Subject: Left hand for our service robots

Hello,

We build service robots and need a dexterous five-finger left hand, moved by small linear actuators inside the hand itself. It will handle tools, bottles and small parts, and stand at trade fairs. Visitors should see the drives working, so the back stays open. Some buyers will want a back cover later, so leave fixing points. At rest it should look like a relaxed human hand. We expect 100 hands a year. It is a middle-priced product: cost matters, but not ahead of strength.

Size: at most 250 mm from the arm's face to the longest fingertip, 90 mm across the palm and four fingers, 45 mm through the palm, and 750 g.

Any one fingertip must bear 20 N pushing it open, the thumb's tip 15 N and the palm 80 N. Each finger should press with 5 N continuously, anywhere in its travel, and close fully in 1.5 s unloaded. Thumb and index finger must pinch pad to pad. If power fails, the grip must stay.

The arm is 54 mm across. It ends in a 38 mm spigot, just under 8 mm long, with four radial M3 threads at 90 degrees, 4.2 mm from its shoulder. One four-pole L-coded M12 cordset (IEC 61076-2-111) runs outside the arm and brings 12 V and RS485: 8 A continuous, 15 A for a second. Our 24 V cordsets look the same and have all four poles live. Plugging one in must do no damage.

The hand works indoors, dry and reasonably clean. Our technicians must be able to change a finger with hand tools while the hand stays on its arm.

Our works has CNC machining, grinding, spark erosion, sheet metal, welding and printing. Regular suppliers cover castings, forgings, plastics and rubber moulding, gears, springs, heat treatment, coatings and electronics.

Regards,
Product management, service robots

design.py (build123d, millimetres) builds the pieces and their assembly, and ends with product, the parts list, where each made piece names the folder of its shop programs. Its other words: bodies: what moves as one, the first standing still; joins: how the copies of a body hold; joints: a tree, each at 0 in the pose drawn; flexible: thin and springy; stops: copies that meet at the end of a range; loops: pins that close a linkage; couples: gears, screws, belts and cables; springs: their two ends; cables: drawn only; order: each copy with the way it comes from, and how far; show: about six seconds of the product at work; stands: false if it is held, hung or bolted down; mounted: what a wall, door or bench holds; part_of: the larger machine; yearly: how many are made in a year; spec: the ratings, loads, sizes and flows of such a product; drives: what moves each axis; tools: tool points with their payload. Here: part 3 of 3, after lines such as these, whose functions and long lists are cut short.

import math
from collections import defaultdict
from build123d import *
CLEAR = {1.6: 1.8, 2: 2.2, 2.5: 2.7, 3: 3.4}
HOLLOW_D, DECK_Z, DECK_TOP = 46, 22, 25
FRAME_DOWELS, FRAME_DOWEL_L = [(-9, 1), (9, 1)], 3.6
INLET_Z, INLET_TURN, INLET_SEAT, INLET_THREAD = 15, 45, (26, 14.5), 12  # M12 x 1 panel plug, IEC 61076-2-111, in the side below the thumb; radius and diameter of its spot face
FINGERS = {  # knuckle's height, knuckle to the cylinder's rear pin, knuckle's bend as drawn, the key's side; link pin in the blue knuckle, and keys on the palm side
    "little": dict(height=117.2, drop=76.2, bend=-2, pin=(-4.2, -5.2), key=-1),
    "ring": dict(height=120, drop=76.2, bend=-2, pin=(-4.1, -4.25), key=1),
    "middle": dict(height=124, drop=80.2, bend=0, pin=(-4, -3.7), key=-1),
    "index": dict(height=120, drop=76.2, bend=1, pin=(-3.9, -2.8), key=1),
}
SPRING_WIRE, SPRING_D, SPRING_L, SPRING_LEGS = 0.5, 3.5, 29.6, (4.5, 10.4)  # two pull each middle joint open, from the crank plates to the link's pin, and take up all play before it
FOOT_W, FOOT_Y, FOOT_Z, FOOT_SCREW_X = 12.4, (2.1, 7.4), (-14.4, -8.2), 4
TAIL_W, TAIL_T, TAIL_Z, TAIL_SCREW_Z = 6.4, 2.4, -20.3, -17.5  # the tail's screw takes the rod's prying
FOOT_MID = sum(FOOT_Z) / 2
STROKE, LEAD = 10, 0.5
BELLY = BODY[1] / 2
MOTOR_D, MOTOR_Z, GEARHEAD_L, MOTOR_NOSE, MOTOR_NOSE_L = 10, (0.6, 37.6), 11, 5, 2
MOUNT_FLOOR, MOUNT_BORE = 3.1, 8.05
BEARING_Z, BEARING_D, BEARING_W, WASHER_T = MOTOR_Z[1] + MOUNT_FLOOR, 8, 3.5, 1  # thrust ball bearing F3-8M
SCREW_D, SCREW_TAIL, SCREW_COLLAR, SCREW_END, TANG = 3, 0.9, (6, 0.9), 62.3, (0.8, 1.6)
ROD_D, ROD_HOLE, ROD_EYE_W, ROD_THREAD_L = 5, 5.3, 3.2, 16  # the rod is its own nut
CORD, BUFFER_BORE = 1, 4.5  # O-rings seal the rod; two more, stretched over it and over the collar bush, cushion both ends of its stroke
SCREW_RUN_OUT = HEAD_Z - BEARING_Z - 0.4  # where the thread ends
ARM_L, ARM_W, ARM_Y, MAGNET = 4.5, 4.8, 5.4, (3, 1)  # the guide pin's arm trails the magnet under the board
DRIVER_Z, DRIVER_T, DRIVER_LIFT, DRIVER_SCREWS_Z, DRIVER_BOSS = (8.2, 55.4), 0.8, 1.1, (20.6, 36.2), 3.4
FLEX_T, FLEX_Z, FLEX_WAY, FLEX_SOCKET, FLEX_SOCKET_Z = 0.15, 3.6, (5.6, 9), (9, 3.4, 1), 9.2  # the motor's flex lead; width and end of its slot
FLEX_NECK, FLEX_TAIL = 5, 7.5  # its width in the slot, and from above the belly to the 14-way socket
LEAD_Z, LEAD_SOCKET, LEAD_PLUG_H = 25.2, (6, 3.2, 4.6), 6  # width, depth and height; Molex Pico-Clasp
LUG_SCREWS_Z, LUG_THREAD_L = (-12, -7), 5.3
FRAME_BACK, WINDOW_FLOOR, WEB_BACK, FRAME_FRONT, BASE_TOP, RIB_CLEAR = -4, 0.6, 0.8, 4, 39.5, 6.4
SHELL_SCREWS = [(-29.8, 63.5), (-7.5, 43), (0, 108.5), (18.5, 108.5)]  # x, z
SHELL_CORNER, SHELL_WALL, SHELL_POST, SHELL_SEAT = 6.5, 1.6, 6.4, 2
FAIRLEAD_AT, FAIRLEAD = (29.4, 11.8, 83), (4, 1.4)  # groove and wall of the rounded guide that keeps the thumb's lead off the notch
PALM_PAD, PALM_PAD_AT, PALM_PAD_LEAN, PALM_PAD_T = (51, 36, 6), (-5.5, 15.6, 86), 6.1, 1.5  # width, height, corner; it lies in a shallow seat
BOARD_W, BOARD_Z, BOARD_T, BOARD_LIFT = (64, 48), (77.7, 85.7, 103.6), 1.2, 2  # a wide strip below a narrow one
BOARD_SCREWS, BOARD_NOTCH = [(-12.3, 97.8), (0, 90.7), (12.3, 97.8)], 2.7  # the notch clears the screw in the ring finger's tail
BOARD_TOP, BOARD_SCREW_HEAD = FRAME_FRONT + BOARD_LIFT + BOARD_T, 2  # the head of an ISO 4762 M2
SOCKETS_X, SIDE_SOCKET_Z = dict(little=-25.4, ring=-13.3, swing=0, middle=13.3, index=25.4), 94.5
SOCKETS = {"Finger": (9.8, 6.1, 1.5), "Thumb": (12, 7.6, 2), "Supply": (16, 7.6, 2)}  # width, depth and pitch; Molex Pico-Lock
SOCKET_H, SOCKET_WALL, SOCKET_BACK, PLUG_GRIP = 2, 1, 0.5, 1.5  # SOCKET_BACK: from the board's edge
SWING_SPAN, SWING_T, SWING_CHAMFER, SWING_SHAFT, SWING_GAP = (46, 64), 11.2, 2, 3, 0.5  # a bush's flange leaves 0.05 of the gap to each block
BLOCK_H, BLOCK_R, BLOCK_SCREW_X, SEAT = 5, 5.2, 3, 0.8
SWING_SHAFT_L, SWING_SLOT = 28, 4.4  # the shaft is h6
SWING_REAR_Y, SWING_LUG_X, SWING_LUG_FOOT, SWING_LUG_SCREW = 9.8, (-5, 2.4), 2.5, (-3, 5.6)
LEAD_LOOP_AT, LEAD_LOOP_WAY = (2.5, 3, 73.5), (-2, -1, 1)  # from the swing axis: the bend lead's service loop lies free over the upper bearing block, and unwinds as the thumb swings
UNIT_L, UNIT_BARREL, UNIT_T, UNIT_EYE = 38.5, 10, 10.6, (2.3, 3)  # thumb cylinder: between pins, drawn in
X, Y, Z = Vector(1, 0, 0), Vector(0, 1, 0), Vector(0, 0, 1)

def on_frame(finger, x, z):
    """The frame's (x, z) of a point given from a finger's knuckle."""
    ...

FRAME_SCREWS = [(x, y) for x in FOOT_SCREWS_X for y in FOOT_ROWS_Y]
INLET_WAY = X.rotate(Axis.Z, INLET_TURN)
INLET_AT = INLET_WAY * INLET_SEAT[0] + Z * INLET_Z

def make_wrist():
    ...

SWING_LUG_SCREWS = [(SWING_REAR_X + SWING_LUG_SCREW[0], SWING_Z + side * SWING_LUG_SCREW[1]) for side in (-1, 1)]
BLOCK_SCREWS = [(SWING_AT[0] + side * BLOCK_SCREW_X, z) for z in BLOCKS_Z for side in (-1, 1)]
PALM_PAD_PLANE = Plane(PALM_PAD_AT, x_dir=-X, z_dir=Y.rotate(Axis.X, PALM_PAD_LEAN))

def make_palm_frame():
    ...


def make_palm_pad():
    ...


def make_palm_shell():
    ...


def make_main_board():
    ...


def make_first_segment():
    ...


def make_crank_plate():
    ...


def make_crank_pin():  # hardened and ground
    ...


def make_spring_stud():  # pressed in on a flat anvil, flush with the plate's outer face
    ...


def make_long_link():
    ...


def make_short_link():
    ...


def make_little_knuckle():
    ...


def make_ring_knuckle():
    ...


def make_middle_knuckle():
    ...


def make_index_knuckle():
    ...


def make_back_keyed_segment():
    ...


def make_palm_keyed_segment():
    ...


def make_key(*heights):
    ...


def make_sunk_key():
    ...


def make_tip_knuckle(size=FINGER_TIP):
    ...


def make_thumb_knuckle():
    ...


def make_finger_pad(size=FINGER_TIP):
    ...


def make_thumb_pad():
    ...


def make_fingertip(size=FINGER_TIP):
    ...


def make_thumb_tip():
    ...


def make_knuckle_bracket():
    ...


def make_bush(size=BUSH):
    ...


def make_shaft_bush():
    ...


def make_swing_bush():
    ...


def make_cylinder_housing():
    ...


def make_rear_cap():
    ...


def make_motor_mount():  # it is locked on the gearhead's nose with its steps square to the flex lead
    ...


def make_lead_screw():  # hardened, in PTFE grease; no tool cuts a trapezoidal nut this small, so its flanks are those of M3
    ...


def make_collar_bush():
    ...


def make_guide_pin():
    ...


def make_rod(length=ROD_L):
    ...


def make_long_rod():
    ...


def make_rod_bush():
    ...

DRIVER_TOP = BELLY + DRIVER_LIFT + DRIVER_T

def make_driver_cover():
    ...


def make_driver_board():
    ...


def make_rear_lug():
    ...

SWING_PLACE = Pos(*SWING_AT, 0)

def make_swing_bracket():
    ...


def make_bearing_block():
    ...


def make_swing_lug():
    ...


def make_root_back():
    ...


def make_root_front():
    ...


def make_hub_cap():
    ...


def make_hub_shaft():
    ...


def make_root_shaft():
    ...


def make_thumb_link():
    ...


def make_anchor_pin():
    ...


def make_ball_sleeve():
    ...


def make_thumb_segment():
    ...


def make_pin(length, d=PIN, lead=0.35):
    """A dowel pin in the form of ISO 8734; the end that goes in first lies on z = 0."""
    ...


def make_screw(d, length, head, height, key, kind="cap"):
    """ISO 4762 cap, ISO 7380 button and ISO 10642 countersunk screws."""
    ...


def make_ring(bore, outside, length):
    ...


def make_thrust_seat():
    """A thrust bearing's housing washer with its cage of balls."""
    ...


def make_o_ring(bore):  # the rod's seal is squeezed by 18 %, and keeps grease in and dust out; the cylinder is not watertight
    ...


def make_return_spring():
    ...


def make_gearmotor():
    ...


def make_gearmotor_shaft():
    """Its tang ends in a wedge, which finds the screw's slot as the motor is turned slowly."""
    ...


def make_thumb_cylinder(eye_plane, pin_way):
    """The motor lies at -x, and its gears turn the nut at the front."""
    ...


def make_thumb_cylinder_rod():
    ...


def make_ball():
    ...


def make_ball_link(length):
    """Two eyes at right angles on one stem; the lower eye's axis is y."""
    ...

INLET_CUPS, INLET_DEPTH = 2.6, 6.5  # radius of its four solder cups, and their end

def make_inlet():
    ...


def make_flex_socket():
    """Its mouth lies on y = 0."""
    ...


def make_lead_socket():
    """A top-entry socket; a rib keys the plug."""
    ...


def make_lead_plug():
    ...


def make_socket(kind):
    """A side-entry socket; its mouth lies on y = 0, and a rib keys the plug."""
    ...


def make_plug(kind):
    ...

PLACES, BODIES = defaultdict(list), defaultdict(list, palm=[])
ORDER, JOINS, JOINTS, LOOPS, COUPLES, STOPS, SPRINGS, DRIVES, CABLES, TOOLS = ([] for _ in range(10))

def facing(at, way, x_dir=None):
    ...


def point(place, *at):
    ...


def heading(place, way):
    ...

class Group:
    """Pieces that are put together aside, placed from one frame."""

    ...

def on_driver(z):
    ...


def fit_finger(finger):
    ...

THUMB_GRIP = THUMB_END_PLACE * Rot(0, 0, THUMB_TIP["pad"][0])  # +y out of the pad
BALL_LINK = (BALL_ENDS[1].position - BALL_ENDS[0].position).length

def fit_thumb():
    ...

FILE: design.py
INLET_PLACE = facing(INLET_AT, -INLET_WAY, Z.cross(INLET_WAY))
SOCKET_PLACES = {  # kind, and the mouth's place
    **{name: ("Thumb" if name == "swing" else "Finger", facing((x, BOARD_TOP, BOARD_Z[0] + SOCKET_BACK), Y, -X)) for name, x in SOCKETS_X.items()},
    "bend": ("Thumb", facing((BOARD_W[1] / 2 - SOCKET_BACK, BOARD_TOP, SIDE_SOCKET_Z), Y, -Z)),
    "supply": ("Supply", facing((SOCKET_BACK - BOARD_W[1] / 2, BOARD_TOP, SIDE_SOCKET_Z), Y, Z)),
}


def fit_hand():
    palm, cylinders, leads = Group("open hand", "palm"), {}, {}
    frame = palm.put("Palm frame")
    for x, y in FRAME_DOWELS:
        palm.pin(6, (x, y, DECK_TOP + 0.5), -Z, "palm", frame)
    thumb, cylinders["swing"], cylinders["bend"] = fit_thumb()
    palm.take(thumb, Y)
    for x, z in BLOCK_SCREWS:
        palm.screw("Sunk screw M2x6", (x, WEB_BACK, z), -Y)
    for x, z in SWING_LUG_SCREWS:
        palm.screw("Screw M2x5", (x, FRAME_FRONT - SEAT + SWING_LUG_FOOT, z), Y)
    for finger, size in FINGERS.items():
        module, cylinders[finger], leads[finger] = fit_finger(finger)
        palm.take(module, -Y)
        bracket = [("Sunk screw M2x6", -FOOT_SCREW_X, FOOT_MID), ("Sunk screw M2x6", FOOT_SCREW_X, FOOT_MID), ("Screw M2.5x5", 0, TAIL_SCREW_Z)]
        lug = [("Screw M2.5x10", 0, z - size["drop"]) for z in LUG_SCREWS_Z]
        for mount, screws in (("Knuckle bracket", bracket), ("Rear lug", lug)):
            for piece, across_, along in screws:
                x, z = on_frame(finger, across_, along)
                palm.screw(piece, (x, FRAME_FRONT, z), Y, glue=[f"{mount}-{len(PLACES[mount])}"])

    loaded = Group("main board", "palm")
    board = loaded.put("Main board", facing((0, FRAME_FRONT + BOARD_LIFT, 0), Y, -X))
    sockets = {name: loaded.put(f"{kind} socket", at, Y, solder=[board]) for name, (kind, at) in SOCKET_PLACES.items()}

    def plug_in(group, name):
        kind, at = SOCKET_PLACES[name]
        group.put(f"{kind} plug", at, Vector(heading(at, -Y)), SOCKETS[kind][1], press=[sockets[name]])

    plug_in(loaded, "swing")  # its lead is short and straight, so the board is slid onto the plug before it is screwed down
    palm.step([palm.copy("Board spacer", facing((x, FRAME_FRONT, z), Y)) for x, z in BOARD_SCREWS], Y)
    palm.take(loaded, Y)
    for x, z in BOARD_SCREWS:
        palm.screw("Screw M2x6", (x, BOARD_TOP, z), Y)

    hand = Group("hand", "palm")
    wrist = hand.put("Wrist")
    hand.put("Inlet", INLET_PLACE, INLET_WAY, glue=[wrist])  # its wires pass the wall and the deck before their contacts go into the supply plug
    hand.take(palm, Z)
    for x, y in FRAME_SCREWS:
        hand.screw("Screw M3x8", (x, y, DECK_Z), -Z)
    for finger, socket in leads.items():
        hand.put("Lead plug", cylinders[finger] * on_driver(LEAD_Z), Vector(heading(cylinders[finger], Y)), body=f"{finger} cylinder", press=[socket])
    for name in SOCKET_PLACES:
        if name != "swing":
            plug_in(hand, name)
    shell = hand.put("Palm shell", way=Y, travel=40)
    for x, z in SHELL_SCREWS:
        hand.screw("Screw M2x5", (x, FRAME_FRONT + SHELL_SEAT, z), Y)
    hand.put("Palm pad", Location(PALM_PAD_PLANE), PALM_PAD_PLANE.z_dir, glue=[shell])
    ORDER.extend(hand.steps)
    return cylinders


FINGER_WIRES = [0.65] * 4  # AWG 28 in PFA
THUMB_WIRES = [1.2, 1.2, 0.8, 0.8]  # AWG 22 for power, AWG 26 for the bus
SUPPLY_WIRES = [1.4] * 4 + [0.8] * 2  # AWG 20 and AWG 26


def row(count, pitch):
    return [((k - (count - 1) / 2) * pitch, 0) for k in range(count)]


def bunch(count, pitch):
    """Two layers."""
    return [((k // 2 - (count - 2) / 4) * pitch, (k % 2 - 0.5) * pitch) for k in range(count)]


def loom(wires, colour, *stations):
    """Each station is a body and a frame; in that frame a point, a heading and the way across; and each wire's place across and above the point."""
    for k, d in enumerate(wires):
        through = []
        for body, frame, at, way, side, spread in stations:
            way = Vector(way).normalized()
            up = way.cross(Vector(side)).normalized()
            through.append([body, point(frame, *(Vector(at) + up.cross(way) * spread[k][0] + up * spread[k][1])), heading(frame, way)])
        CABLES.append({"d": d, "finish": f"{colour} plastic", "through": through})


def wire_hand(cylinders):
    def plug(name, count=4):
        kind, place = SOCKET_PLACES[name]
        return "palm", place, (0, -PLUG_GRIP, SOCKET_H / 2), Y, X, row(count, SOCKETS[kind][2])

    def palm(*station):
        return "palm", Location(), *station

    for finger in FINGERS:
        case = f"{finger} cylinder", cylinders[finger]
        loom(FINGER_WIRES, "black", (*case, (0, DRIVER_TOP + LEAD_PLUG_H, LEAD_Z), Y, -X, row(4, 1)), plug(finger))
        low, rise, high, bend = BELLY - 0.7, DRIVER_Z[0] - 0.45, DRIVER_TOP + FLEX_SOCKET[2] / 2, 0.8
        way = ((MOTOR_D / 2, FLEX_Z, Y), (low, FLEX_Z + bend, Z), (low, rise - bend, Z), (low + bend, rise, Y), (high - bend, rise, Y), (high, rise + bend, Z), (high, FLEX_SOCKET_Z + 1.8, Z))
        widths = [FLEX_NECK] * 4 + [FLEX_TAIL] * 3
        loom([FLEX_T] * 3, "orange", *[(*case, (0, y, z), along, X, row(3, (width - FLEX_T) / 2)) for (y, z, along), width in zip(way, widths)])
    loom(THUMB_WIRES, "black", ("thumb swing cylinder", cylinders["swing"], (UNIT_BARREL / 2, 0, 13), X, -Z, row(4, 1.3)), plug("swing"))
    four, six = bunch(4, 1.3), bunch(6, 1.5)
    loom(
        THUMB_WIRES, "black",
        ("thumb bend cylinder", cylinders["bend"], (-1.5 * UNIT_BARREL, 0, 13.5), -X, Y, four),
        ("palm", SWING_PLACE, LEAD_LOOP_AT, LEAD_LOOP_WAY, Y, four),
        palm(Vector(FAIRLEAD_AT) - Z * 1.5, Z, Y, four),
        palm(Vector(FAIRLEAD_AT) + (0.9, -0.6, 5), (0.15, -0.2, 1), Y, four),
        plug("bend"),
    )
    cup = INLET_CUPS / math.sqrt(2)
    cups = [(cup + 0.75, -cup), (cup - 0.75, -cup), (cup + 0.75, cup), (cup - 0.75, cup), (-cup, -cup), (-cup, cup)]
    loom(
        SUPPLY_WIRES, "grey",
        ("palm", INLET_PLACE, (0, 0, INLET_DEPTH), Z, X, cups),
        palm((-1, 12.5, INLET_Z), -X, -Z, six),
        palm((-11, 13, DECK_Z + 1.5), (-0.3, 0, 1), -X, six),
        palm((-22.6, 11.5, 52), Z, -X, six),
        palm((-23.2, 11.8, 66), Z, -X, six),
        palm((-33.8, 11.3, 83), Z, -X, six),
        plug("supply", 6),
    )


wire_hand(fit_hand())
PIN_LENGTHS = (6, 8, 10, 12, 14, 16, 24)


def copies(name, piece):
    return [place * piece for place in PLACES[name]]


if __name__ == "__main__":
    assembly = Compound(children=[
        *copies("Wrist", make_wrist()),  # Wrist
        *copies("Palm frame", make_palm_frame()),  # Palm frame
        *copies("Palm shell", make_palm_shell()),  # Palm shell
        *copies("Palm pad", make_palm_pad()),  # Palm pad
        *copies("Main board", make_main_board()),  # Main board
        *copies("Knuckle bracket", make_knuckle_bracket()),  # Knuckle bracket
        *copies("First segment", make_first_segment()),  # First segment
        *copies("Crank plate", make_crank_plate()),  # Crank plate
        *copies("Long link", make_long_link()),  # Long link
        *copies("Short link", make_short_link()),  # Short link
        *copies("Little knuckle", make_little_knuckle()),  # Little knuckle
        *copies("Ring knuckle", make_ring_knuckle()),  # Ring knuckle
        *copies("Middle knuckle", make_middle_knuckle()),  # Middle knuckle
        *copies("Index knuckle", make_index_knuckle()),  # Index knuckle
        *copies("Back-keyed segment", make_back_keyed_segment()),  # Back-keyed segment
        *copies("Palm-keyed segment", make_palm_keyed_segment()),  # Palm-keyed segment
        *copies("Key", make_key()),  # Key
        *copies("Sunk key", make_sunk_key()),  # Sunk key
        *copies("Tip knuckle", make_tip_knuckle()),  # Tip knuckle
        *copies("Fingertip", make_fingertip()),  # Fingertip
        *copies("Finger pad", make_finger_pad()),  # Finger pad
        *copies("Bush", make_bush()),  # Bush
        *copies("Rear lug", make_rear_lug()),  # Rear lug
        *copies("Cylinder housing", make_cylinder_housing()),  # Cylinder housing
        *copies("Rear cap", make_rear_cap()),  # Rear cap
        *copies("Motor mount", make_motor_mount()),  # Motor mount
        *copies("Lead screw", make_lead_screw()),  # Lead screw
        *copies("Collar bush", make_collar_bush()),  # Collar bush
        *copies("Guide pin", make_guide_pin()),  # Guide pin
        *copies("Rod", make_rod()),  # Rod
        *copies("Long rod", make_long_rod()),  # Long rod
        *copies("Rod bush", make_rod_bush()),  # Rod bush
        *copies("Driver board", make_driver_board()),  # Driver board
        *copies("Driver cover", make_driver_cover()),  # Driver cover
        *copies("Swing bracket", make_swing_bracket()),  # Swing bracket
        *copies("Bearing block", make_bearing_block()),  # Bearing block
        *copies("Swing lug", make_swing_lug()),  # Swing lug
        *copies("Root back", make_root_back()),  # Root back
        *copies("Root front", make_root_front()),  # Root front
        *copies("Root shaft", make_root_shaft()),  # Root shaft
        *copies("Hub shaft", make_hub_shaft()),  # Hub shaft
        *copies("Shaft bush", make_shaft_bush()),  # Shaft bush
        *copies("Hub cap", make_hub_cap()),  # Hub cap
        *copies("Thumb link", make_thumb_link()),  # Thumb link
        *copies("Anchor pin", make_anchor_pin()),  # Anchor pin
        *copies("Thumb segment", make_thumb_segment()),  # Thumb segment
        *copies("Thumb knuckle", make_thumb_knuckle()),  # Thumb knuckle
        *copies("Thumb tip", make_thumb_tip()),  # Thumb tip
        *copies("Thumb pad", make_thumb_pad()),  # Thumb pad
        *copies("Swing bush", make_swing_bush()),  # Swing bush
        *copies("Crank pin", make_crank_pin()),  # Crank pin
        *copies("Spring stud", make_spring_stud()),  # Spring stud
        *copies("Ball sleeve", make_ball_sleeve()),  # Ball sleeve
        *copies("Gearmotor", make_gearmotor()),  # Gearmotor
        *copies("Gearmotor shaft", make_gearmotor_shaft()),  # Gearmotor shaft
        *copies("Return spring", make_return_spring()),  # Return spring
        *copies("Inlet", make_inlet()),  # Inlet
        *copies("Screw bearing inner", make_ring(SCREW_D, BEARING_D - 0.2, WASHER_T)),  # Screw bearing inner
        *copies("Screw bearing outer", make_thrust_seat()),  # Screw bearing outer
        *copies("Magnet", make_ring(0, *MAGNET)),  # Magnet
        *copies("Rod seal", make_o_ring(ROD_D)),  # Rod seal
        *copies("Buffer ring", make_o_ring(BUFFER_BORE)),  # Buffer ring
        *copies("Flex socket", make_flex_socket()),  # Flex socket
        *copies("Lead socket", make_lead_socket()),  # Lead socket
        *copies("Lead plug", make_lead_plug()),  # Lead plug
        *copies("Bend cylinder", make_thumb_cylinder(Plane.XZ, Y)),  # Bend cylinder
        *copies("Bend cylinder rod", make_thumb_cylinder_rod()),  # Bend cylinder rod
        *copies("Swing cylinder", make_thumb_cylinder(Plane.YZ, X)),  # Swing cylinder
        *copies("Swing cylinder rod", make_thumb_cylinder_rod()),  # Swing cylinder rod
        *copies("Ball link", make_ball_link(BALL_LINK)),  # Ball link
        *copies("Link ball", make_ball()),  # Link ball
        *copies("Swing shaft", make_pin(SWING_SHAFT_L, SWING_SHAFT, 0.5)),  # Swing shaft
        *copies("Board spacer", make_ring(CLEAR[2], 4, BOARD_LIFT)),  # Board spacer
        *copies("Finger socket", make_socket("Finger")),  # Finger socket
        *copies("Finger plug", make_plug("Finger")),  # Finger plug
        *copies("Thumb socket", make_socket("Thumb")),  # Thumb socket
        *copies("Thumb plug", make_plug("Thumb")),  # Thumb plug
        *copies("Supply socket", make_socket("Supply")),  # Supply socket
        *copies("Supply plug", make_plug("Supply")),  # Supply plug
        *copies("Pin 2x6", make_pin(6)),  # Pin 2x6
        *copies("Pin 2x8", make_pin(8)),  # Pin 2x8
        *copies("Pin 2x10", make_pin(10)),  # Pin 2x10
        *copies("Pin 2x12", make_pin(12)),  # Pin 2x12
        *copies("Pin 2x14", make_pin(14)),  # Pin 2x14
        *copies("Pin 2x16", make_pin(16)),  # Pin 2x16
        *copies("Pin 2x24", make_pin(24)),  # Pin 2x24
        *copies("Screw M1.6x4", make_screw(1.6, 4, 3, 1.6, 1.5)),  # Screw M1.6x4
        *copies("Screw M1.6x8", make_screw(1.6, 8, 3, 1.6, 1.5)),  # Screw M1.6x8
        *copies("Screw M2x5", make_screw(2, 5, 3.8, 2, 1.5)),  # Screw M2x5
        *copies("Screw M2x6", make_screw(2, 6, 3.8, 2, 1.5)),  # Screw M2x6
        *copies("Screw M2.5x5", make_screw(2.5, 5, 4.5, 2.5, 2)),  # Screw M2.5x5
        *copies("Screw M2.5x10", make_screw(2.5, 10, 4.5, 2.5, 2)),  # Screw M2.5x10
        *copies("Screw M3x8", make_screw(3, 8, 5.5, 3, 2.5)),  # Screw M3x8
        *copies("Sunk screw M2x6", make_screw(2, 6, 4.5, 1.24, 1.3, "sunk")),  # Sunk screw M2x6
        *copies("Button screw M2.5x5", make_screw(2.5, 5, 4.7, 1.4, 1.5, "button")),  # Button screw M2.5x5
    ])


def made(folder, material, finish, *threads):
    return {"folder": folder, "material": material, "finish": finish, **({"threads": list(threads)} if threads else {})}


def thread(male, d, pitch, z0, z1):
    return {"male": male, "d": d, "pitch": pitch, "from": [0, 0, z0], "to": [0, 0, z1]}


def bought(name, material, finish, grams, *threads):
    return {"bought": name, "material": material, "finish": finish, "grams": grams, **({"threads": list(threads)} if threads else {})}


SOFT_ALLOY, HARD_ALLOY, STAINLESS, SHEET, BRONZE = "aluminium 6061-T6", "aluminium 7075-T6", "stainless steel 303", "stainless steel 304", "phosphor bronze"
WHITE, BLUE, BLACK, GREY = "#e6e8f0 paint", "#1c4aa8 anodised aluminium", "#2b2a2a anodised aluminium", "#55565a anodised aluminium"
RUBBER, PAD = "rubber NBR", "#dcdee4 rubber"
GEARMOTOR = f"coreless brushless motor 10 x 26, 12 V, 1.6 mN m, 45000 rpm unloaded, with three Hall sensors, a flex lead {FLEX_NECK} wide with a 14-way tail {FLEX_TAIL} wide, and a 36:1 planetary gearhead, 0.04 N m, 0.06 peak, shaft with two flats"
THRUST_BEARING = "thrust ball bearing F3-8M, 3 x 8 x 3.5, static 590 N"
RETURN_SPRING = f"extension spring with extended hooks over centre, music wire {SPRING_WIRE} x {SPRING_D}, 26 coils, free length 28.4 between the hooks' centres, 0.9 N/mm, initial tension 2.2 N"  # 3.1 N open, 8.3 N closed: 1050 MPa in a hook, 43 % of the wire's strength

THUMB_UNIT = "micro electric cylinder 12 V, 150 N, stroke 10, self-locking, with RS485 driver and position sensor"
BALL_UNIT = f"adjustable miniature ball link, 2 mm eyes, set to {BALL_LINK:.1f} between centres"
CONNECTORS = {"Finger": "1.5 mm, 4 pins, 3 A", "Thumb": "2.0 mm, 4 pins, 6.5 A", "Supply": "2.0 mm, 6 pins, 6.5 A a pin"}

product = {
    "name": "Dexterous hand with micro linear cylinders",
    "yearly": 100,
    "pieces": {
        "Wrist": made("wrist", SOFT_ALLOY, WHITE),
        "Palm frame": made("palm_frame", HARD_ALLOY, GREY),
        "Palm shell": made("palm_shell", "PA12", WHITE),
        "Palm pad": made("palm_pad", RUBBER, PAD),
        "Main board": made("main_board", "FR4", "black"),
        "Knuckle bracket": made("knuckle_bracket", STAINLESS, "blackened steel"),
        "First segment": made("first_segment", SOFT_ALLOY, WHITE),
        "Crank plate": made("crank_plate", SHEET, "blackened steel"),
        "Long link": made("long_link", SHEET, "stainless steel"),
        "Short link": made("short_link", SHEET, "stainless steel"),
        **{f"{finger.capitalize()} knuckle": made(f"{finger}_knuckle", SOFT_ALLOY, BLUE) for finger in FINGERS},
        "Back-keyed segment": made("back_keyed_segment", SOFT_ALLOY, WHITE),
        "Palm-keyed segment": made("palm_keyed_segment", SOFT_ALLOY, WHITE),
        "Key": made("key", SHEET, "stainless steel"),
        "Sunk key": made("sunk_key", SHEET, "stainless steel"),
        "Tip knuckle": made("tip_knuckle", SOFT_ALLOY, BLUE),
        "Fingertip": made("fingertip", "resin", "#e6e8f0 plastic"),
        "Finger pad": made("finger_pad", RUBBER, PAD),
        "Bush": made("bush", BRONZE, "bronze"),
        "Rear lug": made("rear_lug", HARD_ALLOY, BLACK),
        "Cylinder housing": made("cylinder_housing", SOFT_ALLOY, BLACK),
        "Rear cap": made("rear_cap", HARD_ALLOY, BLACK),
        "Motor mount": made("motor_mount", HARD_ALLOY, "aluminium", thread(False, MOTOR_NOSE, 0.5, 0, MOUNT_FLOOR)),
        "Lead screw": made("lead_screw", "stainless steel 420", "stainless steel", thread(True, SCREW_D, LEAD, SCREW_RUN_OUT, SCREW_END - BEARING_Z)),
        "Collar bush": made("collar_bush", BRONZE, "bronze"),
        "Guide pin": made("guide_pin", BRONZE, "bronze"),
        **{name: made(folder, BRONZE, "#26221e blackened bronze", thread(False, SCREW_D, LEAD, 0, ROD_THREAD_L)) for name, folder in (("Rod", "rod"), ("Long rod", "long_rod"))},
        "Rod bush": made("rod_bush", STAINLESS, "stainless steel"),
        "Driver board": made("driver_board", "FR4", "black"),
        "Driver cover": made("driver_cover", "PA12", "#1e1e1e plastic"),
        "Swing bracket": made("swing_bracket", HARD_ALLOY, GREY),
        "Bearing block": made("bearing_block", HARD_ALLOY, GREY),
        "Swing lug": made("swing_lug", HARD_ALLOY, GREY),
        "Root back": made("root_back", SOFT_ALLOY, WHITE),
        "Root front": made("root_front", SOFT_ALLOY, WHITE),
        "Root shaft": made("root_shaft", STAINLESS, "stainless steel"),
        "Hub shaft": made("hub_shaft", STAINLESS, "stainless steel"),
        "Shaft bush": made("shaft_bush", BRONZE, "bronze"),
        "Hub cap": made("hub_cap", SOFT_ALLOY, WHITE),
        "Thumb link": made("thumb_link", SHEET, "stainless steel"),
        "Anchor pin": made("anchor_pin", BRONZE, "bronze"),
        "Thumb segment": made("thumb_segment", SOFT_ALLOY, WHITE),
        "Thumb knuckle": made("thumb_knuckle", SOFT_ALLOY, BLUE),
        "Thumb tip": made("thumb_tip", "resin", "#e6e8f0 plastic"),
        "Thumb pad": made("thumb_pad", RUBBER, PAD),
        "Swing bush": made("swing_bush", BRONZE, "bronze"),
        "Crank pin": made("crank_pin", "stainless steel 420", "ground steel"),
        "Spring stud": made("spring_stud", STAINLESS, "stainless steel"),
        "Ball sleeve": made("ball_sleeve", SHEET, "stainless steel"),
        "Gearmotor": bought(GEARMOTOR, "steel", "stainless steel", 15, thread(True, MOTOR_NOSE, 0.5, 0, MOTOR_NOSE_L)),
        "Gearmotor shaft": bought(GEARMOTOR, "steel", "stainless steel", 0.2),
        **{f"Screw bearing {washer}": bought(THRUST_BEARING, "bearing steel 100Cr6", "ground steel", grams) for washer, grams in (("inner", 0.3), ("outer", 0.5))},
        "Return spring": {**bought(RETURN_SPRING, "spring steel", "steel", 0.45), "flexible": True},
        "Magnet": {"bought": "MAGNET 3x1"},
        **{name: {"bought": f"ORING {bore}x{CORD}", "material": RUBBER} for name, bore in (("Rod seal", ROD_D), ("Buffer ring", BUFFER_BORE))},
        "Flex socket": bought("FPC socket, 0.5 mm, 14 ways, 0.5 A a way, with latch", "PA6", "black plastic", 0.04),
        **{f"Lead {part}": bought(f"Pico-Clasp {part}, 1.0 mm, 4 pins, 2 A", "PA6", "black plastic", 0.08) for part in ("socket", "plug")},
        **{f"{use} cylinder{part}": bought(f"{THUMB_UNIT}, {eyes}", "steel", finish, grams) for use, eyes in (("Bend", "eyes across"), ("Swing", "eyes along")) for part, finish, grams in (("", BLACK, 24), (" rod", "stainless steel", 3))},
        "Ball link": bought(BALL_UNIT, "steel", "blackened steel", 1.5),
        "Link ball": bought(BALL_UNIT, "steel", "ground steel", 0.15),
        "Swing shaft": bought(f"hardened and ground shaft 3 h6 x {SWING_SHAFT_L}, steel", "hardened steel, 60 HRC", "ground steel", 1.5),
        "Board spacer": bought("round spacer M2 x 2, bore 2.2, outside 4, nylon", "PA6", "white plastic", 0.02),
        "Inlet": bought("M12 L-coded panel plug, 4 pins, 16 A, with solder cups", "brass", "nickel", 9, thread(True, INLET_THREAD, 1, 0, INLET_SEAT[0] - HOLLOW_D / 2 + 0.8)),
        **{f"{kind} {part}": bought(f"Pico-Lock {part}, {rating}", "PA6", "black plastic", 0.15) for kind, rating in CONNECTORS.items() for part in ("socket", "plug")},
        **{f"Pin 2x{length}": bought(f"hardened dowel pin 2 m6 x {length}, steel" + ", ISO 8734" * (length in range(6, 21, 2)), "hardened steel, 60 HRC", "blackened steel", round(0.0245 * length, 2)) for length in PIN_LENGTHS},
        **{f"Screw {size}": {"bought": f"ISO4762 {size}"} for size in ("M1.6x4", "M1.6x8", "M2x5", "M2x6", "M2.5x5", "M2.5x10", "M3x8")},
        "Sunk screw M2x6": {"bought": "ISO10642 M2x6"},
        "Button screw M2.5x5": {"bought": "ISO7380 M2.5x5", "finish": "blackened steel"},
    },
    "bodies": dict(BODIES),
    "joins": JOINS,  # glue on a thread is thread locker; elsewhere it is retaining compound or epoxy
    "joints": JOINTS,
    "loops": LOOPS,
    "couples": COUPLES,
    "stops": STOPS,
    "springs": SPRINGS,
    "drives": DRIVES,
    "tools": TOOLS,
    # Rails: 12 V from the arm, whose emergency stop cuts it, through the inlet (16 A), two AWG 20 a pole beside an RS485 pair, and the main
    # board's slow 10 A fuse: 5.7 A rated; the six peaks add up to 12 A, for a second at most. Behind the fuse stand two 40 V MOSFETs: one blocks
    # swapped poles, the other a supply over 13.6 V, as a 24 V cord is; a suppressor behind them takes what the motors feed back.
    # Such a cord also puts 24 V on the RS485 pair: that port's transceiver bears 70 V, and a capacitor keeps direct current out of its terminator.
    # 3.3 V from a regulator on each board, which bears more than the suppressor's 21.5 V: 60 mA on the main board, 25 mA on a driver board.
    # Finger motors (0.7 A, limited to 1 A): a flex lead to the driver board in each cylinder, with three 0.5 A ways a phase and the rotor's three Hall
    # sensors, which commutate it down to standstill and count 0.002 mm of rod. Three linear Hall sensors on the board give the absolute position.
    # Each driver board: four AWG 28 (12 V, ground, RS485) from its 2 A socket to a 3 A socket on the main board, behind a 1.5 A fuse of its own.
    # Thumb cylinders (1.45 A, 4 A peak; driver and sensor built in): two AWG 22 and two AWG 26 each, to a 6.5 A socket behind a slow 3 A fuse;
    # the bend lead makes a service loop over the swing axis, with slack for the whole swing, and rises into the shell's fairlead.
    # The screws lock themselves, so there are no brakes. The arm's stop leaves the grip closed; with power back, a release command opens it.
    "cables": CABLES,
    "order": ORDER,
    "show": [
        {"move": {"little": 9, "ring": 9, "middle": 9, "index": 9}, "seconds": 1},
        {"move": {"little": 0, "ring": 0, "middle": 0, "index": 0}, "seconds": 1},
        {"move": {"thumb swing": 9.5}, "seconds": 1},
        {"move": {"index": 5.15, "thumb bend": 1.7}, "seconds": 0.8},
        {"move": {"index": 2, "thumb swing": 9}, "seconds": 0.5},
        {"move": {"little": 5, "ring": 5, "middle": 4.5, "index": 4, "thumb bend": 4}, "seconds": 1},
        {"move": {"little": 0, "ring": 0, "middle": 0, "index": 0, "thumb bend": 0}, "seconds": 1},
        {"move": {"thumb swing": 0}, "seconds": 1},
    ],
    "stands": False,
    "mounted": ["Wrist-1"],
    "part_of": "robot arm",
    "spec": {
        "size": [None, None, 216],
        "grams": 560,
        "volts": 12,
        "loads": [
            *({"on": tool["on"], "newtons": 20, "way": [0, -1, 0], "at": tool["at"]} for tool in TOOLS[1:]),
            {"on": TOOLS[0]["on"], "newtons": 15, "way": heading(THUMB_GRIP, -Y), "at": TOOLS[0]["at"]},
            {"on": "Palm shell-1", "newtons": 80, "way": list(-PALM_PAD_PLANE.z_dir), "at": list(PALM_PAD_AT)},
        ],
    },
}
